**Guided pneumatic slide, 25.4 mm stroke**

**Who needs it**
- Machine builders fit it into their own machines to push, lift, clamp or stop parts between two end positions. The tool must not turn.

**Performance**
- Carries 15 kg at 200 mm/s, horizontally or vertically, on 6 bar shop air.
- At 6 bar, at least 400 N out and 300 N back, before friction.
- Horizontal, fully out, load centred 100 mm ahead of the tool face: the face sags no more than 0.15 mm.
- The unloaded tool turns no more than 0.1° either way.
- Stops the full load itself at both ends, up to 10.3 bar, without metal striking metal.

**Size and mass**
- At most 115 mm wide, 80 mm high with air fittings, and 200 mm long including all travel.
- At most 2.5 kg.

**Must fit**
- Machine base: four screws on a 42.8 mm square, either 1/4 inch from above or 5/16-18 from below; 1/4 inch dowels 42.8 mm apart. Also 1/4-20 fixings on one side and the rear.
- Customer's tool: four 1/4-20 screws at 50.8 x 27 mm, 1/4 inch dowels 42.8 mm apart; two 1/4-20 screws from above, 35 mm apart.
- Air: 1/8 NPT to ASME B1.20.1, from the top or one side, 1/4 inch tube. Filtered air, 1.4 to 10.3 bar, from the customer's valve.
- End positions readable by the customer's switches, which have a 1/4 inch 60° dovetail.

**Environment and service**
- Indoors, with light dust and coolant mist.
- Seals and bearings replaceable in an ordinary maintenance workshop.

**Making it**
- 1,500 a year. A middle-priced product: cost matters, but not ahead of accuracy.
- Our trade is precision machining. There is no budget for casting or extrusion tools.
- One fitter assembles it with hand tools and a small press.

The designer's answer:

**What 15 kg, 100 mm out, asks for**

I start with the force. A 25 mm piston has 491 mm² and gives 295 N at 6 bar, short of the 400 N asked. The next common bore, 32 mm, has 804 mm² and gives 483 N. With a 5/8 inch rod, 607 mm² is left for the return, which makes 364 N. A 3/4 inch rod would cut that to about 312 N, with little left over the 300 N target.

Could the guides be the piston rods? Two 25 mm cylinders with 19 mm rods push hard enough, but return with only 2 x 207 mm², or 248 N. Larger twin bores would cure that at the price of two honed cylinders and two sets of seals. I choose one central piston and two separate guide shafts, all joined by a toolbar in front.

A bought profile cylinder behind a guide block is simpler to make. But such a cylinder is about 120 mm long. Behind a 79 mm guide block, with 57 mm of toolbar and travel in front, it comes to about 255 mm against a limit of 200. So the cylinder goes inside the guide block.

The sag target sizes the guides. Fully out, the tool face stands 56.8 mm ahead of the block, so the load's lever is 156.8 mm and its moment 147 N x 0.157 m = 23 N m. Plain bushings at both ends of each guide bore give a guided length of 79.4 mm. Their bore can reach 19.08 mm on a 19.00 mm shaft, and that play alone lowers the face by 0.08 x (0.5 + 56.8/79.4) = 0.097 mm. Bending of two 3/4 inch steel shafts adds about 0.025 mm, for 0.12 in all. Bending goes with the fourth power of diameter: 5/8 inch shafts would reach 0.149 and leave no margin, and 1/2 inch shafts 0.22. So the shafts are 3/4 inch. The rod bushing will carry a share of the load too, but I don't count on it.

**Three bores between four bolts**

The customer's mounting square decides the block's width. Its screws pass 21.4 mm each side of centre, between cylinder and guides. With a 6.6 mm hole, 2.1 mm of wall is left to the cylinder. Beyond the hole comes a 22.23 mm bushing bore. At 73 mm between shafts, 0.7 mm of metal separates the two. That is thin, but it holds no pressure. Outside the guide bores, 3.2 mm of wall brings the block to 101.6 mm.

Ball bushings would run more freely, but for this shaft they are 31.75 mm across. With the same walls the block would be about 121 mm wide, over the 115 allowed. I buy PTFE-lined composite sleeves, 25.4 mm long. The worst front reaction is 147 x 223.5/54 = 608 N, or 0.6 MPa on each of two sleeves. With a friction coefficient of 0.1, all four drag about 107 N, well inside the 364 N return force at 6 bar.

The block is 6061-T6, milled from sawn bar because an extrusion die is ruled out. All three bores run right through and are made in one set-up, since shafts and rod are tied together in front and would bind if they were not parallel. The cylinder is honed to 32.03 mm, hard anodised and polished; the coat closes it to about 32 mm. A through bore needs a rear plug, but the hone can run out at both ends.

Gland and plug are turned from 6061-T6. Each sits against a 20° cone in a 33 mm mouth, behind a bore circlip. Seals standing 32.6 mm free pass the mouth and the circlip groove untouched, and the cone then leads them in.

**Ends of the stroke**

Load and slide together are about 16 kg. At 200 mm/s they carry ½ x 16 x 0.2² = 0.32 J, and the air keeps pushing while the stop gives way. Going out, the piston meets a 4 mm urethane ring on the gland. I estimate 0.64 mm of squeeze: 0.32 J plus 828 N x 0.64 mm is 0.85 J, which makes a peak near 2.7 kN. Metal is still 1.5 mm apart before that squeeze. On the circlip groove's shoulder, about 90 mm², the peak is 30 MPa.

Collars on the shafts behind the block could do the same job, but they would add a second place to trap fingers and must come off before the shafts can be drawn. Coming back, two 6 mm urethane washers on the shafts meet the block, with about 2.2 kN between them.

**Air that still works at the stops**

A port on the centreline would break into the cylinder: its flat floor is 14.65 mm above the axis and the bore's radius is 16. Set 12.7 mm to the right, it leaves 0.8 mm of wall. A cross drilling joins each top port to one in the right side. Swivel elbows go on top and flush plugs in the side, and the customer may swap them.

The air drillings open beyond the piston seals at both ends of travel. At the rear the seal groove stops 0.8 mm short of the drilling, and the washers give about 0.7. A load moving downward makes that nearly 0.8, so the stop tests must also show that the seal stays clear. Both piston seals cross the front drilling once, at assembly, so it opens in a scallop with a 14° ramp. A slot across the piston's face lets air in past the urethane ring.

The piston carries two U-cups, a wear band and, under the band, a bonded magnet in two halves. A dovetailed groove along the block's top takes the switches, with 3.9 mm of wall to the cylinder.

**Joining three lines in front**

The toolbar is 6061-T6, milled from flat bar. At 100 x 47.6 mm it stays inside the block's faces, so it clears whatever plate the block is bolted to. Shafts and rod are 303 stainless, ground and chromed. Their ends have flats that key into recesses 4.8 mm deep, so each 5/16-18 screw tightens without a spanner on a plated surface. The shafts have at most 0.1 mm of play there. The rod has about 0.24 sideways and nearly 0.4 up and down, so it finds its own line before it is clamped.

At 14 N m a screw clamps with about 14/(0.2 x 0.00794) = 8.8 kN. The moment on each shaft's joint is 9.2 N m; the clamped end face opens only above about 20. The toolbar also has one extra 1/4-20 hole in its top, near the left end.

**Assembly and service**

1. Press in the four guide bushings; fit the rear plug and its circlip.
2. Screw the rod into the piston at 8 N m with thread lock. Add magnets, band and seals, grease, and slide it in from the front.
3. Fit the gland with its bushing, seals and stop ring over the rod, then its circlip.
4. Join shafts, washers and toolbar, slide them in and tighten all three screws with the slide retracted.
5. Fit plugs, label and elbows.

For service, the toolbar comes off with its shafts. With the front circlip out, pulling the rod brings the gland with it. The rear plug has a thread for a puller.

**Check against the brief**

The model that follows doesn't yet have the load-holding valve or the lower side elbows called for below. The valve holds up its release.

- Stroke 25.4 mm: met.
- Force at 6 bar, 483 N out and 364 N back: met. Lifting 16 kg takes 157 N.
- Full load at 200 mm/s: to be tested; the customer's flow valves set the speed.
- Sag: to be tested. I calculate 0.12 mm with the loosest bushings, but leave out shaft tolerance and any give in sleeves and joints.
- Turning, 0.08 mm of play over 73 mm, or 0.06°: met; the 0.1° allowed would take 0.127 mm, and a ground shaft's tolerance adds less than the 0.047 mm between.
- Stops at 10.3 bar: to be tested, since the urethane's squeeze is an estimate. My figures are for a level slide; a load moving downward adds about 0.2 kN to either blow.
- Width 101.6, height 71.9 with the elbows on top, swept length 179.4 mm: met. With the elbows moved to the side ports the width is 122.7 mm: missed. There the elbows may stand out only 115 - 101.6 = 13.4 mm; if none so low is sold, I must ask the buyer whether 122.7 mm will do.
- Mass, estimated at 2.1 kg: met, to be weighed.
- Base, tool and air connections: met, with base screws on a 42.8 mm square, 1/4-20 fixings in the left side and the rear, tool screws at 50.8 x 27 mm and 35 mm apart, both pairs of dowels 42.8 mm apart, and 1/8 NPT ports; the elbows are swivelled aside to reach the base screws from above. Switch sensing: to be tested; I expect about 7 mT.
- Dust and mist: to be tested. The rod has a wiper, the guide shafts have none.
- Workshop service: met, with circlip pliers and a small press. The rod bushing leaves no ledge to press it out by, so it is replaced together with the gland.
- Assembly by one fitter: met; the five steps take only hand tools and a small press.
- Cost: not costed; machining and bought parts must be priced for 1,500 a year before release.

Some weak spots remain. The gap behind the toolbar closes from 31.4 to 6 mm, a pinch point that the machine must guard. The mounting instructions, not yet written, must say so, and the label, still blank in the model, must be printed with "Pinch point: gap closes to 6 mm. Guard before use." Behind the block the shaft ends run out from 17.8 to 43.2 mm; the machine must guard them too, and a plate on the rear face needs holes for them. Nothing holds a raised load when the air is vented, so that need is missed. For lifting, the port that carries the load must get a pilot-operated check valve, screwed straight into the block and with a bleed for service; whether it stays within the 80 mm height has to be worked out. At 1.4 bar the return force is only 85 N, too little to lift 15 kg, or to overcome the 107 N of drag when that load sits 100 mm ahead. The instructions must give the least pressure for each load. The 0.8 mm wall under the top ports needs a leak test on every unit, at 15.5 bar.

design.py (build123d, millimetres) builds the pieces and their assembly, and ends with product, the parts list, where each made piece names the folder of its shop programs. Its other words: bodies: what moves as one, the first standing still; joins: how the copies of a body hold; joints: a tree, each at 0 in the pose drawn; holds_by: the pair that keeps a setting, or hand, or load; flexible: thin and springy; stops: copies that meet at the end of a range; order: each copy with the way it comes from, and how far; show: about six seconds of the product at work; stands: false if it is held, hung or bolted down; mounted: what a wall, door or bench holds; yearly: how many are made in a year; spec: the ratings, loads, sizes and flows of such a product; drives: what moves each axis; tools: tool points with their payload; tolerances: datums, sizes and fits that matter, by piece.

FILE: design.py
"""Guided pneumatic slide: 32 mm bore, 1 inch stroke, two 3/4 inch guide shafts. It stands extended."""
import math
from collections import namedtuple

from build123d import *


# Threads: major diameter, pitch, tap drill
Thread = namedtuple("Thread", "d pitch drill")
UNC_1_4 = Thread(6.35, 1.27, 5.1)  # 1/4-20 UNC-2B
UNC_5_16 = Thread(7.94, 1.411, 6.6)  # 5/16-18 UNC; its tap drill clears a 1/4 inch screw
UNF_3_8 = Thread(9.53, 1.058, 8.5)  # 3/8-24 UNF
NPT_1_8 = Thread(10.29, 0.941, 8.8)
DRILL_POINT = 140
RUN_OUT = 3  # drilled beyond a blind thread
SINK = 0.3  # countersink beyond a thread's major diameter, a side
EDGE = 0.3  # broken edges
LEAD = 0.5  # lead-in of seats and spigots

# Cylinder and guides
STROKE = 25.4
BORE = 32  # H8, once it is hard anodised and polished
HARD_COAT = 0.025  # half of it grows outward, so it closes a bore by this much
HONED_D = BORE + 0.03  # the cylinder before its coat, H7
SHAFT_D, SHAFT_L, SHAFT_PITCH = 19.05, 133.4, 73
ROD_D = 15.88
CHROME = 0.02
RUN_PLAY = 0.05  # of the plated shafts and rod in their bushings
UNDER = RUN_PLAY + 2 * CHROME  # shafts and rod are ground this much under size
SHAFT_X = (-SHAFT_PITCH / 2, SHAFT_PITCH / 2)
SHAFT_CHAMFER = 0.8
SHAFT_FLATS, ROD_FLATS = 16, 13  # key shafts and rod in the toolbar, so that their screws need no spanner

# Block: origin on the cylinder's axis, in the front face
BLOCK_W, BLOCK_L, BLOCK_H = 101.6, 79.4, 50.8
AXIS_H = BLOCK_H / 2
MOUNT_PITCH, MOUNT_FRONT = 42.8, 20.7
MOUNT_CBORE_D, MOUNT_CBORE_DEPTH = 10.3, 6.6  # for 1/4 inch socket screws
MOUNT_TAP_DEPTH = 12.7  # 5/16-18 from below
MOUNT_AT = [(side * MOUNT_PITCH / 2, MOUNT_FRONT + row * MOUNT_PITCH) for row in (0, 1) for side in (-1, 1)]
BLOCK_DOWEL_Y = MOUNT_FRONT + MOUNT_PITCH / 2  # a dowel hole and slot in the underside, like the toolbar's
FIX_RISE, FIX_DEPTH, FIX_SIDE_PITCH = 35, 11, 38.1  # 1/4-20 holes in the rear face and the left side
FIX_REAR_AT = [(x, up * FIX_RISE / 2) for x in SHAFT_X for up in (-1, 1)]
FIX_SIDE_AT = [((BLOCK_L + along * FIX_SIDE_PITCH) / 2, up * FIX_RISE / 2) for along in (-1, 1) for up in (-1, 1)]
GROOVE_X, STEP_W, STEP_DEPTH, GROOVE_W, GROOVE_DEPTH = -5.7, 10, 1.8, 4.8, 5.6  # sensor groove
DOVETAIL_W, DOVETAIL_ANGLE = 6.6, 60  # its undercut, for switches with a 1/4 inch 60 degree dovetail
PORT_X, PORT_Y = 12.7, (12.7, 54.8)  # retract port, extend port
NPT_HAND_TIGHT, PIPE_TAP_PROJECTION = 4.1, 5.2  # L1, and how far the short pipe tap's tip stands through its ring gauge
PORT_THREAD = NPT_HAND_TIGHT + PIPE_TAP_PROJECTION  # at gauge size; a lead of two threads leaves 7.4 of full thread for L1 + L3 = 6.92
PORT_DEPTH = 10.75
SIDE_PORT_Z = BLOCK_H / 2 - 7
PASSAGE_D = 3  # air drillings
PASSAGE_Y = (PORT_Y[0] - 1.2, PORT_Y[1] + 2.6)  # both stay clear of the piston seals when the bumpers give
CROSS_Z, PASSAGE_END_Z = BLOCK_H / 2 - 9.1, 6
# The front drilling opens in a scallop, so that the piston seals pass clear of its edge on their way in and ride up a ramp
SCALLOP_D, SCALLOP_AT, SCALLOP_L, SCALLOP_RAMP = 18, 9.8, 4.9, 14
SCALLOP_OFFSET = (HONED_D - SCALLOP_D) / 2 + SCALLOP_L * math.tan(math.radians(SCALLOP_RAMP))
SCALLOP_TURN = math.acos(PORT_X / (BORE / 2))
SCALLOP_X, SCALLOP_Z = SCALLOP_OFFSET * math.cos(SCALLOP_TURN), SCALLOP_OFFSET * math.sin(SCALLOP_TURN)

# Cap seats, alike at both ends, from the block's face
# O-rings and piston seals stand at 32.6, so they pass the mouth and the ring groove untouched
SEAT_D, SEAT_DEPTH, SEAT_CONE = 33, 5, 20  # the cone leads them into the bore, and stops the cap
RING_AT, RING_SLOT, RING_GROOVE_D = 2.6, 1.3, 34.7  # groove to DIN 472 for a 33 bore
RING_T, RING_WIDTH, RING_LUG, RING_GAP, RING_HOLE = 1.2, 2.8, 4, 7, 2  # closed for fitting, the lugs pass the gland's nose
RING_TURN = 50  # the ring's gap, from the top

# Caps: z = 0 lies in the block's face
GLAND_D, PLUG_D = BORE - 0.04, BORE - 0.1  # in the bore: the gland centres the rod; the plug only seals
CAP_FLANGE_D = SEAT_D - 0.16
CAP_END_PLAY = 0.15
CAP_FACE = RING_AT + RING_T + CAP_END_PLAY
CAP_SHOULDER = 10.2
CORD, SQUEEZED = 1.5, 1.2  # O-rings, free and fitted
CAP_ORING_ID, CAP_GROOVE_AT, CAP_GROOVE_W = 29, 7, 2
CAP_GROOVE_D = BORE - 2 * SQUEEZED
NOSE_D, NOSE_PROUD = 24, 0.4
GLAND_END = 12.7
SPIGOT_D, SPIGOT_L, BEAD_D = 22, 1.6, 23  # the extend bumper sits on the spigot, behind its bead
PAD_D, PAD_T = 29, 4  # extend bumper: 15 kg at full speed and pressure squeezes it by a sixth
ROD_HOLE_D = 16.2
ROD_SEAL_OD, ROD_SEAL_H, ROD_SEAL_AT, ROD_SEAL_SLOT = 20.6, 3.2, 0.8, 3.6  # 5/8 x 13/16 x 1/8 U-cup
WIPER_D, WIPER_L, WIPER_HOLE_D = 17.8, 1.1, 18.2  # the rod seal's outer lip and its opening in the nose
ROD_BUSH_OD, ROD_BUSH_L, ROD_BUSH_TIGHT = 19.05, 7, 0.05
ROD_BUSH_CLOSES = 0.03  # its bore shrinks this much when it is pressed in
PLUG_END, PLUG_NECK_D, PULLER_DEPTH = 19, 28, 9.5  # rear plug and its 1/4-20 puller thread

# Piston: z = 0 is its front face
PISTON_D = BORE - 0.3
FRONT_LAND, REAR_LAND, PISTON_RIB = 2, 1.1, 1.2  # the front land strikes the extend bumper
AIR_SLOT_W, AIR_SLOT_DEPTH = 3, 0.6  # lets air past the bumper onto the whole face
CUP_ID, CUP_H, CUP_SLOT = 24, 3.25, 3.5  # for 24 x 32 x 3.25 U-cups
BAND_W, BAND_T, BAND_SLOT, BAND_SPLIT, BAND_PLAY = 4, 1.5, 4.1, 1.5, 0.1
BAND_ROOT_D = BORE - BAND_PLAY - 2 * BAND_T  # the band rides on a ledge each side of the magnet
MAGNET_ID, MAGNET_OD, MAGNET_W, MAGNET_SLOT = 22.5, 28.5, 2.5, 2.65
SKIRT_L = FRONT_LAND + 2 * (CUP_SLOT + PISTON_RIB) + BAND_SLOT + REAR_LAND
HUB_D, HUB_L = 24, 2.5  # lengthens the thread for the rod
PISTON_L = SKIRT_L + HUB_L
CUP_AT = (FRONT_LAND, SKIRT_L - REAR_LAND - CUP_SLOT)
BAND_AT = FRONT_LAND + CUP_SLOT + PISTON_RIB
MAGNET_AT = BAND_AT + (BAND_SLOT - MAGNET_SLOT) / 2
ROD_SEAT_DEPTH = 1.8
ROD_ORING_ID, ROD_ORING_RECESS_D = 10, 13.7
PIN_HOLE_D, PIN_HOLE_DEPTH, PIN_HOLE_PITCH = 3, 3.5, 16.5  # for a face spanner

# Toolbar: origin on the rod's axis, in the rear face
BAR_W, BAR_T, BAR_H = 100, 25.4, 47.6
PILOT_DEPTH = 4.8  # recesses for shafts and rod
SHAFT_RECESS_D, ROD_RECESS_D = 19.1, 16.2  # shafts and rod find their own line before they are tightened
KEY_PLAY, KEY_CORNER = 0.6, 2.5  # across the recesses' flats, and their corner radius
RECESSES = [(0, ROD_RECESS_D, ROD_FLATS + KEY_PLAY), *[(x, SHAFT_RECESS_D, SHAFT_FLATS + KEY_PLAY) for x in SHAFT_X]]
FLATS_L = PILOT_DEPTH + 0.4  # shafts and rod seat on their ends
BAR_CBORE_D, BAR_CBORE_DEPTH, BAR_HOLE_D = 12.7, 11.1, 8.5  # for 5/16 inch socket screws
TOOL_PITCH_X, TOOL_PITCH_Z = 50.8, 27
TOOL_AT = [(side * TOOL_PITCH_X / 2, up * TOOL_PITCH_Z / 2) for side in (-1, 1) for up in (-1, 1)]
DOWEL_D, DOWEL_DEPTH, DOWEL_PITCH, DOWEL_SLOT_L = 6.35, 6.4, 42.8, 7.9  # for 1/4 inch dowels
DOWEL_DRILL, DOWEL_DRILL_DEPTH = 6.2, 7
BAR_TOP_PITCH, BAR_TAP_DEPTH = 35, 12.7
BAR_TOP_AT = [(side * BAR_TOP_PITCH / 2, -BAR_T / 2) for side in (-1, 1)]
BAR_END_AT = (-45, -13.8)  # one more 1/4-20 hole, at the left end only
BUMPER_D = 27.5  # stretched on, it stays inside the block's side mounting face
BUMPER_T = 6  # the toolbar closes to this gap, an unguarded pinch point
GRIP = 0.7  # the bumpers are stretched this much onto their seats

# Stations along the stroke, extended
BAR_Y = -BUMPER_T - STROKE
PISTON_Y = CAP_SHOULDER + PAD_T
ROD_Y = BAR_Y - PILOT_DEPTH
FACE_Y = BAR_Y - BAR_T

# Piston rod: z = 0 is its front end
ROD_L = PISTON_Y + ROD_SEAT_DEPTH - ROD_Y
STUB_L, STUB_CHAMFER, RELIEF_D, RELIEF_W = 17, 0.8, 8, 2
COLLAR_L = 1  # carries the rod's O-ring
RELIEF_AT = ROD_L + COLLAR_L
ROD_LEAD_L, ROD_LEAD_ANGLE = 2, 20  # lead-in for the rod seal
FLATS_RAMP = 30  # the rod seal rides up these as it is fitted; retracted, they end 2.7 short of its wiper
END_TAP_DEPTH = 19  # 5/16-18 in shafts and rod

# Bought parts
SLEEVE_OD, SLEEVE_L, SLEEVE_TIGHT = 22.23, 25.4, 0.05  # guide bushing 3/4 x 7/8 x 1 inch
SLEEVE_CLOSES = SLEEVE_TIGHT  # its thin wall passes the whole press fit on to its bore, which is made that much over size
LIP = 0.3  # each lip of a U-cup stands this far into what it seals on
SCREW_L, SCREW_HEAD_D, SCREW_KEY, SCREW_SOCKET = 25.4, 11.9, 6.35, 4.5  # ASME B18.3, 5/16-18 x 1
PORT_PLUG_L, PORT_PLUG_KEY, PORT_PLUG_SOCKET = 6.4, 4.76, 3.5
ELBOW_THREAD_L, ELBOW_HEX, ELBOW_FLANGE_D, ELBOW_FLANGE_H, ELBOW_HEX_H = 5.5, 12, 12.4, 1, 5
ELBOW_SPIGOT_D, ELBOW_SPIGOT_L, ELBOW_ORIFICE = 6.4, 4.5, 4.4
ELBOW_AXIS_H, ELBOW_NECK_D, ELBOW_GAP = 14.8, 9.2, 0.3
ELBOW_PAD, ELBOW_PAD_W, ELBOW_PAD_AT = 6.2, 10, (1.8, -1.8)  # spanner pads on the bend
BARREL_D, BARREL_AT, SOCKET_D, SOCKET_AT, SOCKET_END = 12.6, 8.8, 11.7, 15.6, 21.2
BARREL_BLEND, SEAM_W, SEAM_D = 0.7, 0.4, 11.2  # the barrel's shoulder, and the seam where the socket enters it
COLLET_D, COLLET_AT, COLLET_END, COLLET_SLEEVE_D = 11.4, 22.4, 23.7, 8.2
CLAW_D, CLAW_AT, CLAW_END = 9.2, 17, 18.5  # the collet's claws keep it in the body
TUBE_D = 6.35  # 1/4 inch air tube
ELBOW_TURN, ELBOW_HEX_TURN = (18, 0), (30, 36)  # front, rear

# Label
LABEL_W, LABEL_L, LABEL_T, LABEL_R, LABEL_AT = 15.6, 58, 0.1, 1, (41.9, 41.1)

UP = (Align.CENTER, Align.CENTER, Align.MIN)
DOWN = (Align.CENTER, Align.CENTER, Align.MAX)


def point_length(d):
    """Length of a drill's point."""
    return d / 2 / math.tan(math.radians(DRILL_POINT / 2))


def on_cone(d):
    """The corner (diameter, depth) at which a cap seat's cone has that diameter."""
    return d, SEAT_DEPTH + (SEAT_D - d) / 2 / math.tan(math.radians(SEAT_CONE))


def turned(outline):
    """A solid of revolution about z from (diameter, z) corners."""
    with BuildPart(mode=Mode.PRIVATE) as solid:
        with BuildSketch(Plane.XZ):
            Polygon(*[(d / 2, z) for d, z in outline], align=None)
        revolve(axis=Axis.Z)
    return solid.part


def tapped_hole(thread, depth, drilled=None, flat=False):
    """A countersunk tapped hole, from z = 0 downward."""
    drilled = drilled or depth + RUN_OUT
    tip = drilled + (0 if flat else point_length(thread.drill))
    return turned([(0, 0), (thread.d + 2 * SINK, 0), (thread.d, -SINK), (thread.d, -depth), (thread.drill, -depth), (thread.drill, -drilled), (0, -tip)])


def recess(d, depth, lead=EDGE):
    """A flat-bottomed hole with a chamfered mouth, from z = 0 downward."""
    return turned([(0, 0), (d + 2 * lead, 0), (d, -lead), (d, -depth), (0, -depth)])


def dowel_hole():
    """A reamed blind hole for a 1/4 inch dowel, from z = 0 downward."""
    return turned([(0, 0), (DOWEL_D + 2 * EDGE, 0), (DOWEL_D, -EDGE), (DOWEL_D, -DOWEL_DEPTH), (DOWEL_DRILL, -DOWEL_DEPTH),
                   (DOWEL_DRILL, -DOWEL_DRILL_DEPTH), (0, -DOWEL_DRILL_DEPTH - point_length(DOWEL_DRILL))])


def sink(tool, points, normal):
    """Cuts a hole's shape at each point of the face with that outward normal."""
    with Locations(*[Plane(point, z_dir=normal) for point in points]):
        add(tool, mode=Mode.SUBTRACT)


def make_block():
    top, side = BLOCK_H / 2, BLOCK_W / 2
    with BuildPart() as block:
        with BuildSketch(Plane.XZ) as section:
            Rectangle(BLOCK_W, BLOCK_H)
            chamfer(section.vertices(), EDGE)
        extrude(amount=-BLOCK_L)
        chamfer(block.faces().filter_by(Plane.XZ).edges(), EDGE)

        # Sensor groove
        undercut = (DOVETAIL_W - GROOVE_W) / 2 * math.tan(math.radians(DOVETAIL_ANGLE))
        with BuildSketch(Plane.XZ):
            with Locations((GROOVE_X, top)):
                Rectangle(STEP_W, STEP_DEPTH, align=(Align.CENTER, Align.MAX))
                Rectangle(GROOVE_W, GROOVE_DEPTH, align=(Align.CENTER, Align.MAX))
            with Locations((GROOVE_X, top - GROOVE_DEPTH)):
                Trapezoid(DOVETAIL_W, undercut, DOVETAIL_ANGLE, align=(Align.CENTER, Align.MIN))
        extrude(amount=-BLOCK_L, mode=Mode.SUBTRACT)

        # Cylinder and guide bores; each runs right through, so that both of its ends are bored in line
        with BuildSketch(Plane.XZ):
            Circle(HONED_D / 2)
            with Locations(*[(x, 0) for x in SHAFT_X]):
                Circle(SLEEVE_OD / 2)
        extrude(amount=-BLOCK_L, mode=Mode.SUBTRACT)
        seat = turned([(0, 0), (SEAT_D + 2 * EDGE, 0), (SEAT_D, EDGE), (SEAT_D, RING_AT), (RING_GROOVE_D, RING_AT),
                       (RING_GROOVE_D, RING_AT + RING_SLOT), (SEAT_D, RING_AT + RING_SLOT), on_cone(SEAT_D), on_cone(0)])
        for y, out in ((0, -1), (BLOCK_L, 1)):
            sink(seat, [(0, y, 0)], (0, -out, 0))
            sink(recess(SLEEVE_OD, 2 * LEAD, LEAD), [(x, y, 0) for x in SHAFT_X], (0, out, 0))

        # Mounting holes: through from the top
        sink(recess(MOUNT_CBORE_D, MOUNT_CBORE_DEPTH), [(x, y, top) for x, y in MOUNT_AT], (0, 0, 1))
        sink(tapped_hole(UNC_5_16, MOUNT_TAP_DEPTH, BLOCK_H), [(x, y, -top) for x, y in MOUNT_AT], (0, 0, -1))
        sink(tapped_hole(UNC_1_4, FIX_DEPTH), [(x, BLOCK_L, z) for x, z in FIX_REAR_AT], (0, 1, 0))
        sink(tapped_hole(UNC_1_4, FIX_DEPTH), [(-side, y, z) for y, z in FIX_SIDE_AT], (-1, 0, 0))

        # Dowel hole and slot in the underside
        sink(dowel_hole(), [(-DOWEL_PITCH / 2, BLOCK_DOWEL_Y, -top)], (0, 0, -1))
        with BuildSketch(Plane.XY.offset(-top)):
            with Locations((DOWEL_PITCH / 2, BLOCK_DOWEL_Y)):
                SlotOverall(DOWEL_SLOT_L, DOWEL_D)
        extrude(amount=DOWEL_DEPTH, mode=Mode.SUBTRACT)
        chamfer(block.edges(Select.LAST).group_by(Axis.Z)[0], EDGE)

        # 1/8 NPT ports: each side port is cross-drilled to a top port, which is drilled down to the bore
        port = tapped_hole(NPT_1_8, PORT_THREAD, PORT_DEPTH, flat=True)
        sink(port, [(PORT_X, y, top) for y in PORT_Y], (0, 0, 1))
        sink(port, [(side, y, SIDE_PORT_Z) for y in PORT_Y], (1, 0, 0))
        with BuildSketch(Plane.XY.offset(top)):
            with Locations(*[(PORT_X, y) for y in PASSAGE_Y]):
                Circle(PASSAGE_D / 2)
        extrude(amount=PASSAGE_END_Z - top, mode=Mode.SUBTRACT)
        with BuildSketch(Plane.YZ.offset(side)):
            with Locations(*[(y, CROSS_Z) for y in PORT_Y]):
                Circle(PASSAGE_D / 2)
        extrude(amount=PORT_X - side, mode=Mode.SUBTRACT)
        scallop = turned([(0, 0), (SCALLOP_D, 0), (0, SCALLOP_D / 2 / math.tan(math.radians(SCALLOP_RAMP)))])
        sink(scallop, [(SCALLOP_X, SCALLOP_AT, SCALLOP_Z)], (0, 1, 0))
    return block.part


def make_toolbar():
    front, rear = (0, -1, 0), (0, 1, 0)
    with BuildPart() as bar:
        with BuildSketch(Plane.XZ) as section:
            Rectangle(BAR_W, BAR_H)
            chamfer(section.vertices(), EDGE)
        extrude(amount=BAR_T)
        chamfer(bar.faces().filter_by(Plane.XZ).edges(), EDGE)

        # Keyed recesses for the shafts and the rod, and their screws
        with BuildSketch(Plane.XZ) as recesses:
            for x, d, flats in RECESSES:
                with Locations((x, 0)):
                    Circle(d / 2)
                with Locations((x - flats / 2 - 1, 0), (x + flats / 2 + 1, 0)):
                    Rectangle(2, d, mode=Mode.SUBTRACT)
            fillet(recesses.vertices(), KEY_CORNER)
        extrude(amount=PILOT_DEPTH, mode=Mode.SUBTRACT)
        chamfer(bar.edges(Select.LAST).group_by(Axis.Y)[-1], LEAD)
        with Locations(*[Plane((x, -BAR_T, 0), z_dir=front) for x in (0, *SHAFT_X)]):
            Hole(BAR_HOLE_D / 2)
        sink(recess(BAR_CBORE_D, BAR_CBORE_DEPTH), [(x, -BAR_T, 0) for x in (0, *SHAFT_X)], front)

        # Tool face: four 1/4-20 through holes, a dowel hole and a dowel slot
        sink(recess(UNC_1_4.d, BAR_T, SINK), [(x, -BAR_T, z) for x, z in TOOL_AT], front)
        sink(recess(UNC_1_4.d, 2 * SINK, SINK), [(x, 0, z) for x, z in TOOL_AT], rear)
        sink(dowel_hole(), [(-DOWEL_PITCH / 2, -BAR_T, 0)], front)
        with BuildSketch(Plane.XZ.offset(BAR_T)):
            with Locations((DOWEL_PITCH / 2, 0)):
                SlotOverall(DOWEL_SLOT_L, DOWEL_D)
        extrude(amount=-DOWEL_DEPTH, mode=Mode.SUBTRACT)
        chamfer(bar.edges(Select.LAST).group_by(Axis.Y)[0], EDGE)

        # Top: two 1/4-20 through holes, tapped from both faces, and a blind one at the left end
        for up in (1, -1):
            sink(tapped_hole(UNC_1_4, BAR_TAP_DEPTH, BAR_H / 2), [(x, y, up * BAR_H / 2) for x, y in BAR_TOP_AT], (0, 0, up))
        sink(tapped_hole(UNC_1_4, FIX_DEPTH), [(*BAR_END_AT, BAR_H / 2)], (0, 0, 1))
    return bar.part


def make_guide_shaft():
    with BuildPart() as shaft:
        Cylinder((SHAFT_D - UNDER) / 2, SHAFT_L, align=UP)
        chamfer(shaft.edges().filter_by(GeomType.CIRCLE), SHAFT_CHAMFER)
        with BuildSketch(Plane.XZ):
            Polygon((SHAFT_FLATS / 2, 0), (SHAFT_D / 2, 0), (SHAFT_D / 2, FLATS_L), (SHAFT_FLATS / 2, FLATS_L), align=None)
            mirror(about=Plane.YZ)
        extrude(amount=SHAFT_D / 2, both=True, mode=Mode.SUBTRACT)
        sink(tapped_hole(UNC_5_16, END_TAP_DEPTH), [(0, 0, 0)], (0, 0, -1))
    return shaft.part


def make_piston_rod():
    d, end = ROD_D - UNDER, ROD_L + STUB_L
    tip_d = d - 2 * ROD_LEAD_L * math.tan(math.radians(ROD_LEAD_ANGLE))
    ramp_l = (ROD_D - ROD_FLATS) / 2 / math.tan(math.radians(FLATS_RAMP))
    with BuildPart() as rod:
        add(turned([(0, 0), (tip_d, 0), (d, ROD_LEAD_L), (d, ROD_L - EDGE), (d - 2 * EDGE, ROD_L), (ROD_ORING_ID, ROD_L),
                    (ROD_ORING_ID, RELIEF_AT), (RELIEF_D, RELIEF_AT), (RELIEF_D, RELIEF_AT + RELIEF_W), (UNF_3_8.d, RELIEF_AT + RELIEF_W),
                    (UNF_3_8.d, end - STUB_CHAMFER), (UNF_3_8.d - 2 * STUB_CHAMFER, end), (0, end)]))
        with BuildSketch(Plane.XZ):
            Polygon((ROD_FLATS / 2, 0), (ROD_D / 2, 0), (ROD_D / 2, FLATS_L + ramp_l), (ROD_FLATS / 2, FLATS_L), align=None)
            mirror(about=Plane.YZ)
        extrude(amount=ROD_D / 2, both=True, mode=Mode.SUBTRACT)
        sink(tapped_hole(UNC_5_16, END_TAP_DEPTH), [(0, 0, 0)], (0, 0, -1))
    return rod.part


def groove(root_d, outer_d, start, width):
    """Cuts a square groove about z."""
    with BuildSketch(Plane.XY.offset(start), mode=Mode.PRIVATE) as ring:
        Circle(outer_d / 2)
        Circle(root_d / 2, mode=Mode.SUBTRACT)
    extrude(ring.sketch, amount=width, dir=(0, 0, 1), mode=Mode.SUBTRACT)


def make_piston():
    with BuildPart() as piston:
        Cylinder(PISTON_D / 2, SKIRT_L, align=UP)
        chamfer(piston.edges().filter_by(GeomType.CIRCLE), EDGE)
        Cylinder(HUB_D / 2, PISTON_L, align=UP)
        chamfer(piston.faces().sort_by(Axis.Z)[-1].edges(), EDGE)
        for start in CUP_AT:
            groove(CUP_ID, BORE, start, CUP_SLOT)
        groove(BAND_ROOT_D, BORE, BAND_AT, BAND_SLOT)
        groove(MAGNET_ID, BORE, MAGNET_AT, MAGNET_SLOT)
        # From the front: the rod's pilot, O-ring recess, thread
        oring_floor = ROD_SEAT_DEPTH + SQUEEZED
        add(turned([(0, 0), (ROD_D + 2 * EDGE, 0), (ROD_D, EDGE), (ROD_D, ROD_SEAT_DEPTH), (ROD_ORING_RECESS_D, ROD_SEAT_DEPTH),
                    (ROD_ORING_RECESS_D, oring_floor), (UNF_3_8.d, oring_floor), (UNF_3_8.d, PISTON_L - SINK),
                    (UNF_3_8.d + 2 * SINK, PISTON_L), (0, PISTON_L)]), mode=Mode.SUBTRACT)
        Box(BORE, AIR_SLOT_W, AIR_SLOT_DEPTH, align=UP, mode=Mode.SUBTRACT)
        pin_hole = turned([(0, 0), (PIN_HOLE_D, 0), (PIN_HOLE_D, -PIN_HOLE_DEPTH), (0, -PIN_HOLE_DEPTH - point_length(PIN_HOLE_D))])
        sink(pin_hole, [(side * PIN_HOLE_PITCH / 2, 0, PISTON_L) for side in (-1, 1)], (0, 0, 1))
    return piston.part


def cap_outline(d, neck_d, end):
    """(diameter, z) corners that both caps share: flange, seat cone, pilot and neck."""
    return [(CAP_FLANGE_D - 2 * EDGE, CAP_FACE), (CAP_FLANGE_D, CAP_FACE + EDGE), on_cone(CAP_FLANGE_D), on_cone(d),
            (d, CAP_SHOULDER - EDGE), (d - 2 * EDGE, CAP_SHOULDER), (neck_d, CAP_SHOULDER), (neck_d, end - LEAD), (neck_d - 2 * LEAD, end)]


def make_gland():
    with BuildPart() as gland:
        add(turned([(0, -NOSE_PROUD), (NOSE_D - 2 * LEAD, -NOSE_PROUD), (NOSE_D, LEAD - NOSE_PROUD), (NOSE_D, CAP_FACE),
                    *cap_outline(GLAND_D, BEAD_D, GLAND_END), (0, GLAND_END)]))
        groove(CAP_GROOVE_D, SEAT_D, CAP_GROOVE_AT, CAP_GROOVE_W)
        groove(SPIGOT_D, SEAT_D, CAP_SHOULDER, SPIGOT_L)
        Hole(ROD_HOLE_D / 2)
        with Locations((0, 0, ROD_SEAL_AT)):
            Cylinder(ROD_SEAL_OD / 2, ROD_SEAL_SLOT, align=UP, mode=Mode.SUBTRACT)
        sink(recess(WIPER_HOLE_D, NOSE_PROUD + ROD_SEAL_AT), [(0, 0, -NOSE_PROUD)], (0, 0, -1))
        sink(recess(ROD_BUSH_OD, ROD_BUSH_L), [(0, 0, GLAND_END)], (0, 0, 1))
    return gland.part


def make_rear_plug():
    with BuildPart() as plug:
        add(turned([(0, CAP_FACE), *cap_outline(PLUG_D, PLUG_NECK_D, PLUG_END), (0, PLUG_END)]))
        groove(CAP_GROOVE_D, SEAT_D, CAP_GROOVE_AT, CAP_GROOVE_W)
        sink(tapped_hole(UNC_1_4, PULLER_DEPTH), [(0, 0, CAP_FACE)], (0, 0, -1))
    return plug.part


def bushing(bore, outer, length):
    with BuildPart() as sleeve:
        Cylinder(outer / 2, length, align=UP)
        Hole(bore / 2)
        chamfer(sleeve.edges().filter_by(GeomType.CIRCLE), EDGE)
    return sleeve.part


def make_rod_bushing():
    return bushing(ROD_D + ROD_BUSH_CLOSES, ROD_BUSH_OD + ROD_BUSH_TIGHT, ROD_BUSH_L)


def make_guide_bushing():
    return bushing(SHAFT_D + SLEEVE_CLOSES, SLEEVE_OD + SLEEVE_TIGHT, SLEEVE_L)


def washer(hole, outer, thickness):
    with BuildPart() as ring:
        with BuildSketch():
            Circle(outer / 2)
            Circle(hole / 2, mode=Mode.SUBTRACT)
        extrude(amount=thickness)
    return ring.part


def make_retract_bumper():
    return washer(SHAFT_D - GRIP, BUMPER_D, BUMPER_T)


def make_extend_bumper():
    return washer(SPIGOT_D - GRIP, PAD_D, PAD_T)


def make_label():
    with BuildPart() as label:
        with BuildSketch():
            RectangleRounded(LABEL_W, LABEL_L, LABEL_R)
        extrude(amount=LABEL_T)
    return label.part


def u_cup(inner, outer, height):
    """A U-cup for a gland of these diameters: heel on z = 0, lips spread toward the pressure."""
    middle, half = (inner + outer) / 2, (outer - inner) / 2
    flank = [(0.9 * half, 0), (0.9 * half, 0.3 * height), (half + 2 * LIP, 0.8 * height), (0.9 * half, height), (0.4 * half, height)]
    return turned([*[(middle + across, z) for across, z in flank], (middle, height / 2), *[(middle - across, z) for across, z in reversed(flank)]])


def make_piston_seal():
    return u_cup(CUP_ID, BORE, CUP_H)


def make_rod_seal():
    rod = ROD_D - UNDER
    with BuildPart() as seal:
        add(u_cup(rod, ROD_SEAL_OD, ROD_SEAL_H))
        add(turned([(rod + 2 * LIP, 0), (WIPER_D, 0), (rod + 2 * LIP, -WIPER_L), (rod - LIP, -WIPER_L)]))
    return seal.part


def o_ring(inner):
    with BuildPart() as ring:
        Torus((inner + CORD) / 2, CORD / 2)
    return ring.part


def make_cap_o_ring():
    return o_ring(CAP_ORING_ID)


def make_rod_o_ring():
    return o_ring(ROD_ORING_ID)


def make_wear_band():
    with BuildPart() as band:
        with BuildSketch():
            Circle(BAND_ROOT_D / 2 + BAND_T)
            Circle(BAND_ROOT_D / 2, mode=Mode.SUBTRACT)
            Rectangle(BORE, BAND_SPLIT, align=(Align.MIN, Align.CENTER), mode=Mode.SUBTRACT)
        extrude(amount=BAND_W)
    return band.part


def make_magnet_half():
    with BuildPart() as magnet:
        with BuildSketch():
            Circle(MAGNET_OD / 2)
            Circle(MAGNET_ID / 2, mode=Mode.SUBTRACT)
            split(bisect_by=Plane.YZ.offset(EDGE / 2))
        extrude(amount=MAGNET_W)
    return magnet.part


def make_retaining_ring():
    outer = RING_GROOVE_D / 2
    lug_r = RING_LUG / 2
    lug_x = RING_GAP / 2 + lug_r
    lugs = [(side * lug_x, -math.sqrt((outer - lug_r) ** 2 - lug_x ** 2)) for side in (-1, 1)]
    with BuildPart() as ring:  # drawn sprung into its groove
        with BuildSketch():
            Circle(outer + RING_WIDTH)
            Circle(outer - RING_WIDTH, mode=Mode.SUBTRACT)
            with Locations(*lugs):
                Circle(lug_r)
                Circle(RING_HOLE / 2, mode=Mode.SUBTRACT)
            Circle(outer, mode=Mode.INTERSECT)
            Rectangle(RING_GAP + EDGE, RING_GROOVE_D, align=(Align.CENTER, Align.MAX), mode=Mode.SUBTRACT)
        extrude(amount=RING_T)
    return ring.part


def make_socket_screw():
    with BuildPart() as screw:
        Cylinder(SCREW_HEAD_D / 2, UNC_5_16.d, align=UP)
        Cylinder(UNC_5_16.d / 2, SCREW_L, align=DOWN)
        ends = screw.edges().filter_by(GeomType.CIRCLE).sort_by(Axis.Z)
        chamfer([ends[0], ends[-1]], UNC_5_16.pitch / 2)
        with BuildSketch(Plane.XY.offset(UNC_5_16.d)):
            RegularPolygon(SCREW_KEY / 2, 6, major_radius=False)
        extrude(amount=-SCREW_SOCKET, mode=Mode.SUBTRACT)
    return screw.part


def make_port_plug():
    with BuildPart() as plug:
        Cylinder(NPT_1_8.d / 2, PORT_PLUG_L, align=DOWN)
        chamfer(plug.edges().filter_by(GeomType.CIRCLE), LEAD)
        with BuildSketch():
            RegularPolygon(PORT_PLUG_KEY / 2, 6, major_radius=False)
        extrude(amount=-PORT_PLUG_SOCKET, mode=Mode.SUBTRACT)
    return plug.part


def make_elbow_stud():
    corners = ELBOW_HEX / math.cos(math.radians(30))
    with BuildPart() as stud:
        with BuildSketch(Plane.XY.offset(ELBOW_FLANGE_H)):
            RegularPolygon(ELBOW_HEX / 2, 6, major_radius=False)
        extrude(amount=ELBOW_HEX_H - ELBOW_FLANGE_H)
        add(turned([(0, 0), (corners + 1, 0), (corners + 1, ELBOW_HEX_H - LEAD), (ELBOW_HEX - EDGE, ELBOW_HEX_H), (0, ELBOW_HEX_H)]), mode=Mode.INTERSECT)
        Cylinder(ELBOW_FLANGE_D / 2, ELBOW_FLANGE_H, align=UP)
        Cylinder(NPT_1_8.d / 2, ELBOW_THREAD_L, align=DOWN)
        chamfer(stud.faces().sort_by(Axis.Z)[0].edges(), LEAD)
        Cylinder(ELBOW_SPIGOT_D / 2, ELBOW_HEX_H + ELBOW_SPIGOT_L, align=UP)  # the body swivels on this
        Hole(ELBOW_ORIFICE / 2)
    return stud.part


def along_tube(solid):
    """Lays a solid of revolution on the elbow's tube axis."""
    return solid.moved(Location((0, 0, ELBOW_AXIS_H), (0, 90, 0)))


def make_elbow_body():
    foot = ELBOW_HEX_H + ELBOW_GAP
    with BuildPart() as body:
        with Locations((0, 0, foot)):
            Cylinder(ELBOW_NECK_D / 2, ELBOW_AXIS_H - foot, align=UP)
        with Locations((0, 0, ELBOW_AXIS_H)):
            Sphere(ELBOW_NECK_D / 2)
        add(along_tube(turned([(0, 0), (ELBOW_NECK_D, 0), (ELBOW_NECK_D, BARREL_AT), (BARREL_D, BARREL_AT),
                               (BARREL_D, SOCKET_AT - LEAD), (BARREL_D - 2 * LEAD, SOCKET_AT), (SEAM_D, SOCKET_AT), (SEAM_D, SOCKET_AT + SEAM_W),
                               (SOCKET_D, SOCKET_AT + SEAM_W), (SOCKET_D, SOCKET_END - EDGE), (SOCKET_D - 2 * EDGE, SOCKET_END), (0, SOCKET_END)])))
        fillet(body.faces().filter_by(Plane.YZ).sort_by(Axis.X)[0].edges(), BARREL_BLEND)
        with BuildSketch(Plane.XZ):
            with Locations((ELBOW_PAD_AT[0], ELBOW_AXIS_H + ELBOW_PAD_AT[1])):
                RectangleRounded(ELBOW_PAD, ELBOW_PAD, LEAD)
        extrude(amount=ELBOW_PAD_W / 2, both=True)
        # Air way: spigot seat, bend, tube stop, collet seat
        add(turned([(0, 0), (ELBOW_SPIGOT_D + RUN_PLAY, 0), (ELBOW_SPIGOT_D + RUN_PLAY, ELBOW_HEX_H + ELBOW_SPIGOT_L), (ELBOW_ORIFICE, ELBOW_HEX_H + ELBOW_SPIGOT_L),
                    (ELBOW_ORIFICE, ELBOW_AXIS_H + ELBOW_ORIFICE / 2 + EDGE), (0, ELBOW_AXIS_H + ELBOW_ORIFICE / 2 + EDGE)]), mode=Mode.SUBTRACT)
        add(along_tube(turned([(0, 0), (ELBOW_ORIFICE - EDGE, 0), (ELBOW_ORIFICE - EDGE, BARREL_AT), (TUBE_D, BARREL_AT), (TUBE_D, SOCKET_AT),
                               (CLAW_D, SOCKET_AT), (CLAW_D, CLAW_END), (COLLET_SLEEVE_D, CLAW_END), (COLLET_SLEEVE_D, SOCKET_END),
                               (0, SOCKET_END)])), mode=Mode.SUBTRACT)
    return body.part


def make_elbow_collet():
    with BuildPart() as collet:
        add(along_tube(turned([(TUBE_D, CLAW_AT), (CLAW_D, CLAW_AT), (CLAW_D, CLAW_END), (COLLET_SLEEVE_D, CLAW_END), (COLLET_SLEEVE_D, COLLET_AT),
                               (COLLET_D, COLLET_AT), (COLLET_D, COLLET_END), (TUBE_D + 2 * LEAD, COLLET_END), (TUBE_D, COLLET_END - LEAD)])))
        rim = collet.edges().filter_by(GeomType.CIRCLE).group_by(Axis.X)[-1].sort_by(SortBy.RADIUS)[-1]
        fillet(rim, 2 * EDGE)
    return collet.part


def rearward(y, x=0, turn=0):
    """On a line of the stroke, the piece's z toward the rear."""
    return Location((x, y, AXIS_H), (-90, 0, turn))


def forward(y, x=0, turn=0):
    """On a line of the stroke, the piece's z toward the front."""
    return Location((x, y, AXIS_H), (90, 0, turn))


def on_port(index, turns):
    return Location((PORT_X, PORT_Y[index], BLOCK_H), (0, 0, turns[index]))

if __name__ == "__main__":
    shaft, sleeve, bumper, screw = make_guide_shaft(), make_guide_bushing(), make_retract_bumper(), make_socket_screw()
    cup, magnet, cap_o_ring, ring = make_piston_seal(), make_magnet_half(), make_cap_o_ring(), make_retaining_ring()
    stud, elbow, collet, port_plug = make_elbow_stud(), make_elbow_body(), make_elbow_collet(), make_port_plug()
    o_ring_at = CAP_GROOVE_AT + CAP_GROOVE_W / 2
    middle_y = PISTON_Y + BAND_AT + BAND_SLOT / 2
    assembly = Compound(children=[
        Location((0, 0, AXIS_H)) * make_block(),  # Block-1
        *[rearward(y, x) * sleeve for y in (0, BLOCK_L - SLEEVE_L) for x in SHAFT_X],  # Guide bushing
        rearward(0) * make_gland(),  # Gland-1
        rearward(GLAND_END - ROD_BUSH_L) * make_rod_bushing(),  # Rod bushing-1
        rearward(ROD_SEAL_AT) * make_rod_seal(),  # Rod seal-1
        forward(BLOCK_L) * make_rear_plug(),  # Rear plug-1
        *[rearward(y) * cap_o_ring for y in (o_ring_at, BLOCK_L - o_ring_at)],  # Cap O-ring
        *[rearward(y, turn=RING_TURN) * ring for y in (RING_AT, BLOCK_L - RING_AT - RING_T)],  # Retaining ring
        rearward(PISTON_Y) * make_piston(),  # Piston-1
        forward(PISTON_Y + CUP_AT[0] + CUP_SLOT) * cup,  # Piston seal-1
        rearward(PISTON_Y + CUP_AT[1]) * cup,  # Piston seal-2
        *[rearward(middle_y - MAGNET_W / 2, turn=turn) * magnet for turn in (90, 270)],  # Magnet half
        rearward(middle_y - BAND_W / 2, turn=180) * make_wear_band(),  # Wear band-1
        rearward(PISTON_Y + ROD_SEAT_DEPTH + SQUEEZED / 2) * make_rod_o_ring(),  # Rod O-ring-1
        rearward(CAP_SHOULDER) * make_extend_bumper(),  # Extend bumper-1
        rearward(ROD_Y) * make_piston_rod(),  # Piston rod-1
        Location((0, BAR_Y, AXIS_H)) * make_toolbar(),  # Toolbar-1
        *[rearward(ROD_Y, x) * shaft for x in SHAFT_X],  # Guide shaft
        *[rearward(BAR_Y, x) * bumper for x in SHAFT_X],  # Retract bumper
        *[forward(FACE_Y + BAR_CBORE_DEPTH, x) * screw for x in (*SHAFT_X, 0)],  # Toolbar screw
        *[Location((BLOCK_W / 2, y, AXIS_H + SIDE_PORT_Z), (0, 90, 0)) * port_plug for y in PORT_Y],  # Port plug
        *[on_port(i, ELBOW_HEX_TURN) * stud for i in (0, 1)],  # Elbow stud
        *[on_port(i, ELBOW_TURN) * elbow for i in (0, 1)],  # Elbow body
        *[on_port(i, ELBOW_TURN) * collet for i in (0, 1)],  # Elbow collet
        Location((*LABEL_AT, BLOCK_H)) * make_label(),  # Label-1
    ])


def thread(male, size, start, end):
    """A thread along a piece's z, for the parts list."""
    return {"male": male, "d": size.d, "pitch": size.pitch, "from": [0, 0, start], "to": [0, 0, end]}


def elbow_mouth(index):
    """A point in the air way just inside an elbow's mouth."""
    return list((on_port(index, ELBOW_TURN) * Location((SOCKET_END, 0, ELBOW_AXIS_H))).position)


SHOP_BAR, MOST_BAR = 6, 10.3
AIR_WAY_D = 1.5  # the least clear bore that lets the exhaust out at full speed
PISTON_AREA = math.pi * BORE ** 2 / 4
ALUMINIUM, STAINLESS, URETHANE = "aluminium 6061-T6", "stainless steel 303", "TPU"
ELBOW = "push-in elbow 1/8 NPT, 1/4 inch tube, swivelling, nickel-plated brass, with thread sealant, 16 bar"
FROM_FRONT, FROM_REAR, FROM_TOP = [0, -1, 0], [0, 1, 0], [0, 0, 1]

product = {
    "name": "Guided pneumatic slide, 32 mm bore, 25.4 mm stroke",
    "yearly": 1500,
    "pieces": {
        "Block": {"folder": "block", "material": ALUMINIUM, "finish": "#55564f anodised aluminium"},
        "Toolbar": {"folder": "toolbar", "material": ALUMINIUM, "finish": "#d4d6cf anodised aluminium"},
        "Guide shaft": {"folder": "guide_shaft", "material": STAINLESS, "finish": "chrome"},
        "Piston rod": {"folder": "piston_rod", "material": STAINLESS, "finish": "chrome", "threads": [thread(True, UNF_3_8, RELIEF_AT + RELIEF_W, ROD_L + STUB_L)]},
        "Piston": {"folder": "piston", "material": ALUMINIUM, "finish": "aluminium", "threads": [thread(False, UNF_3_8, ROD_SEAT_DEPTH + SQUEEZED, PISTON_L)]},
        "Gland": {"folder": "gland", "material": ALUMINIUM, "finish": "#5e5f55 anodised aluminium"},
        "Rear plug": {"folder": "rear_plug", "material": ALUMINIUM, "finish": "#5e5f55 anodised aluminium"},
        "Rod bushing": {"folder": "rod_bushing", "material": "phosphor bronze", "finish": "bronze"},
        "Retract bumper": {"folder": "retract_bumper", "material": URETHANE, "finish": "black rubber"},  # 90 Shore A
        "Extend bumper": {"folder": "extend_bumper", "material": URETHANE, "finish": "black rubber"},  # 95 Shore A
        "Label": {"folder": "label", "material": "PET", "finish": "white plastic"},
        "Guide bushing": {"bought": "self-lubricating composite sleeve bearing 3/4 x 7/8 x 1 inch, bore 19.05 to 19.08 once pressed in", "material": "filament-wound composite with PTFE lining", "finish": "#45463f plastic", "grams": 4.9},
        "Piston seal": {"bought": "pneumatic piston seal, U-cup 24 x 32 x 3.25, NBR, 16 bar", "material": "rubber NBR", "finish": "black rubber", "grams": 1.2},
        "Rod seal": {"bought": "pneumatic rod seal and wiper, U-cup 5/8 x 13/16 x 1/8 inch, NBR, 16 bar", "material": "rubber NBR", "finish": "black rubber", "grams": 0.4},
        "Cap O-ring": {"bought": "ORING 29x1.5", "material": "rubber NBR"},
        "Rod O-ring": {"bought": "ORING 10x1.5", "material": "rubber NBR"},
        "Wear band": {"bought": "split piston wear ring 32 x 29 x 4, filled PTFE", "material": "PTFE", "finish": "brown plastic", "grams": 1.3, "flexible": True},
        "Magnet half": {"bought": "bonded neodymium piston magnet, half ring 28.5 x 22.5 x 2.5, Br 0.68 T, magnetised along", "material": "bonded neodymium", "finish": "dark grey plastic", "grams": 1.8},
        "Retaining ring": {"bought": "bore circlip 33 x 1.2 with low lugs, groove 34.7 x 1.3", "material": "spring steel", "finish": "blackened spring steel", "grams": 2.5, "flexible": True},
        "Toolbar screw": {"bought": "socket head cap screw 5/16-18 x 1, ASME B18.3, with thread lock patch", "material": "alloy steel 42CrMo4", "finish": "blackened steel", "grams": 15,
                          "threads": [thread(True, UNC_5_16, 0, -SCREW_L)]},
        "Port plug": {"bought": "flush taper screw plug 1/8 NPT, hexagon socket 3/16 inch, with thread sealant", "material": "mild steel S235", "finish": "blackened steel", "grams": 3.4,
                      "threads": [thread(True, NPT_1_8, 0, -PORT_PLUG_L)]},
        "Elbow stud": {"bought": ELBOW, "material": "brass", "finish": "nickel", "grams": 7.5, "threads": [thread(True, NPT_1_8, 0, -ELBOW_THREAD_L)]},
        "Elbow body": {"bought": ELBOW, "material": "brass", "finish": "nickel", "grams": 15},
        "Elbow collet": {"bought": ELBOW, "material": "brass", "finish": "nickel", "grams": 1.8},
    },
    "bodies": {
        "housing": ["Block-1"],
        "carriage": ["Toolbar-1", "Guide shaft-1", "Guide shaft-2", "Retract bumper-1", "Retract bumper-2", "Toolbar screw-1", "Toolbar screw-2", "Toolbar screw-3",
                     "Piston rod-1", "Piston-1", "Piston seal-1", "Piston seal-2", "Magnet half-1", "Magnet half-2", "Wear band-1", "Rod O-ring-1"],
        "front elbow": ["Elbow body-1", "Elbow collet-1"],
        "rear elbow": ["Elbow body-2", "Elbow collet-2"],
    },
    "joins": [
        *[[f"Guide bushing-{n}", "Block-1", "press"] for n in (1, 2, 3, 4)],
        ["Rod bushing-1", "Gland-1", "press"],
        *[[f"Retract bumper-{n}", f"Guide shaft-{n}", "press"] for n in (1, 2)],
        ["Extend bumper-1", "Gland-1", "press"],
        ["Piston-1", "Piston rod-1", "glue"],
        ["Label-1", "Block-1", "glue"],
    ],
    "joints": [
        {"name": "stroke", "type": "slide", "on": "housing", "moves": "carriage", "at": [0, 0, AXIS_H], "axis": [0, -1, 0], "range": [-STROKE, 0]},
        *[{"name": f"{end} swivel", "type": "hinge", "on": "housing", "moves": f"{end} elbow", "at": [PORT_X, PORT_Y[i], BLOCK_H], "axis": [0, 0, 1],
           "holds_by": [f"Elbow stud-{i + 1}", f"Elbow body-{i + 1}"]} for i, end in enumerate(("front", "rear"))],
    ],
    "stops": [
        {"joint": "stroke", "at": 0, "between": ["Piston-1", "Extend bumper-1"]},
        {"joint": "stroke", "at": -STROKE, "between": ["Retract bumper-1", "Block-1"]},
    ],
    # Supply: air at 1.4 to 10.3 bar from an outside 5/2 valve. The rear elbow extends the slide and the front elbow retracts it.
    # The unit has no electric part; the piston's magnet gives 7 mT to the reed or solid-state switches that a user puts in the top groove.
    # Rated and peak are for extending, before friction; retracting gives 364 N at 6 bar and 626 N at 10.3 bar
    "drives": [{"joint": "stroke", "by": ["Block-1", "Piston-1"], "rated": round(PISTON_AREA * SHOP_BAR / 10), "peak": round(PISTON_AREA * MOST_BAR / 10), "speed": 200, "brake": False}],
    "tools": [{"on": "Toolbar-1", "at": [0, FACE_Y, AXIS_H], "payload_kg": 15}],
    "order": [
        {"put": ["Block-1"]},
        # The bushings are pressed on an arbor whose collar stops on the block's face
        {"put": ["Guide bushing-1", "Guide bushing-2"], "from": FROM_FRONT, "travel": 30},
        {"put": ["Guide bushing-3", "Guide bushing-4"], "from": FROM_REAR, "travel": 30},
        # Bore, rod, rod bushing, wear band and every seal are packed with PTFE grease for life as they go in
        {"group": "plug", "steps": [
            {"put": ["Rear plug-1"]},
            {"put": ["Cap O-ring-2"], "from": FROM_FRONT, "travel": 25}]},
        {"put": ["@plug"], "from": FROM_REAR, "travel": 30},
        {"put": ["Retaining ring-2"], "from": FROM_REAR, "travel": 10},
        {"group": "piston", "steps": [
            {"put": ["Piston-1"]},
            {"put": ["Rod O-ring-1"], "from": FROM_FRONT, "travel": 10},
            {"put": ["Piston rod-1"], "from": FROM_FRONT, "travel": 20},
            {"put": ["Magnet half-1"], "from": [0, 0, -1], "travel": 20},
            {"put": ["Magnet half-2"], "from": FROM_TOP, "travel": 20},
            {"put": ["Wear band-1"], "from": FROM_REAR, "travel": 15},
            {"put": ["Piston seal-1"], "from": FROM_FRONT, "travel": 60},
            {"put": ["Piston seal-2"], "from": FROM_REAR, "travel": 10}]},
        {"put": ["@piston"], "from": FROM_FRONT, "travel": 35},  # with the rod's flats upright
        {"group": "gland", "steps": [
            {"put": ["Gland-1"]},
            {"put": ["Rod bushing-1"], "from": FROM_REAR, "travel": 12},
            {"put": ["Rod seal-1"], "from": FROM_FRONT, "travel": 10},
            {"put": ["Cap O-ring-1"], "from": FROM_REAR, "travel": 12},
            {"put": ["Extend bumper-1"], "from": FROM_REAR, "travel": 8}]},
        {"put": ["@gland"], "from": FROM_FRONT, "travel": 55},
        {"put": ["Retaining ring-1"], "from": FROM_FRONT, "travel": 45},
        {"group": "toolbar", "steps": [
            {"put": ["Toolbar-1"]},
            {"put": ["Guide shaft-1", "Guide shaft-2"], "from": FROM_REAR, "travel": 10},
            {"put": ["Toolbar screw-1", "Toolbar screw-2"], "from": FROM_FRONT, "travel": 40},
            {"put": ["Retract bumper-1", "Retract bumper-2"], "from": FROM_REAR, "travel": 135}]},
        {"put": ["@toolbar"], "from": FROM_FRONT, "travel": 105},
        # The rod's screw goes in here, but all three are tightened to 14 N m with the slide retracted
        {"put": ["Toolbar screw-3"], "from": FROM_FRONT, "travel": 40},
        {"put": ["Port plug-1", "Port plug-2"], "from": [1, 0, 0], "travel": 12},
        {"put": ["Label-1"], "from": FROM_TOP, "travel": 5},
        *[{"put": [f"Elbow stud-{n}", f"Elbow body-{n}", f"Elbow collet-{n}"], "from": FROM_TOP, "travel": 12} for n in (1, 2)],
    ],
    "tolerances": {  # before coating: the honed cylinder, the guide bores, and the rod bushing's press fit
        "Block": {"features": [{"at": [HONED_D / 2, BLOCK_L / 2, 0], "size": "H7", "ra": 0.2},
                               *[{"at": [x, SLEEVE_L / 2, SLEEVE_OD / 2], "size": "H7"} for x in SHAFT_X]]},
        "Gland": {"features": [{"at": [ROD_BUSH_OD / 2, 0, GLAND_END - ROD_BUSH_L / 2], "size": "H6"}]},
        "Rod bushing": {"features": [{"at": [(ROD_BUSH_OD + ROD_BUSH_TIGHT) / 2, 0, ROD_BUSH_L / 2], "size": "h6"}]},
    },
    "show": [
        {"move": {"stroke": -STROKE}, "seconds": 1},
        {"move": {"front swivel": -ELBOW_TURN[0]}, "seconds": 0.6},  # by hand
        {"move": {"stroke": 0}, "seconds": 1},
        {"move": {"stroke": -STROKE}, "seconds": 0.7},
        {"move": {"stroke": 0}, "seconds": 0.7},
        {"move": {"stroke": -STROKE}, "seconds": 0.7},
        {"move": {"stroke": 0, "front swivel": 0}, "seconds": 1.3},
    ],
    "stands": False,
    "mounted": ["Block-1"],
    "spec": {
        "grams": 2100,
        "mates": [["Block-1", "1/8 NPT"], ["Block-1", "1/4-20"], ["Toolbar-1", "1/4-20"]],
        "loads": [{"in": "Block-1", "bar": MOST_BAR}, {"joint": "stroke", "newtons": round(PISTON_AREA * MOST_BAR / 10)}],
        "flows": [
            {"of": "air", "bar": MOST_BAR, "in": elbow_mouth(1), "out": [0, BLOCK_L - PLUG_END - 1, AXIS_H], "bore": AIR_WAY_D},
            {"of": "air", "bar": MOST_BAR, "in": elbow_mouth(0), "out": [0, GLAND_END, AXIS_H + (BORE + PAD_D) / 4], "bore": AIR_WAY_D},
        ],
    },
}
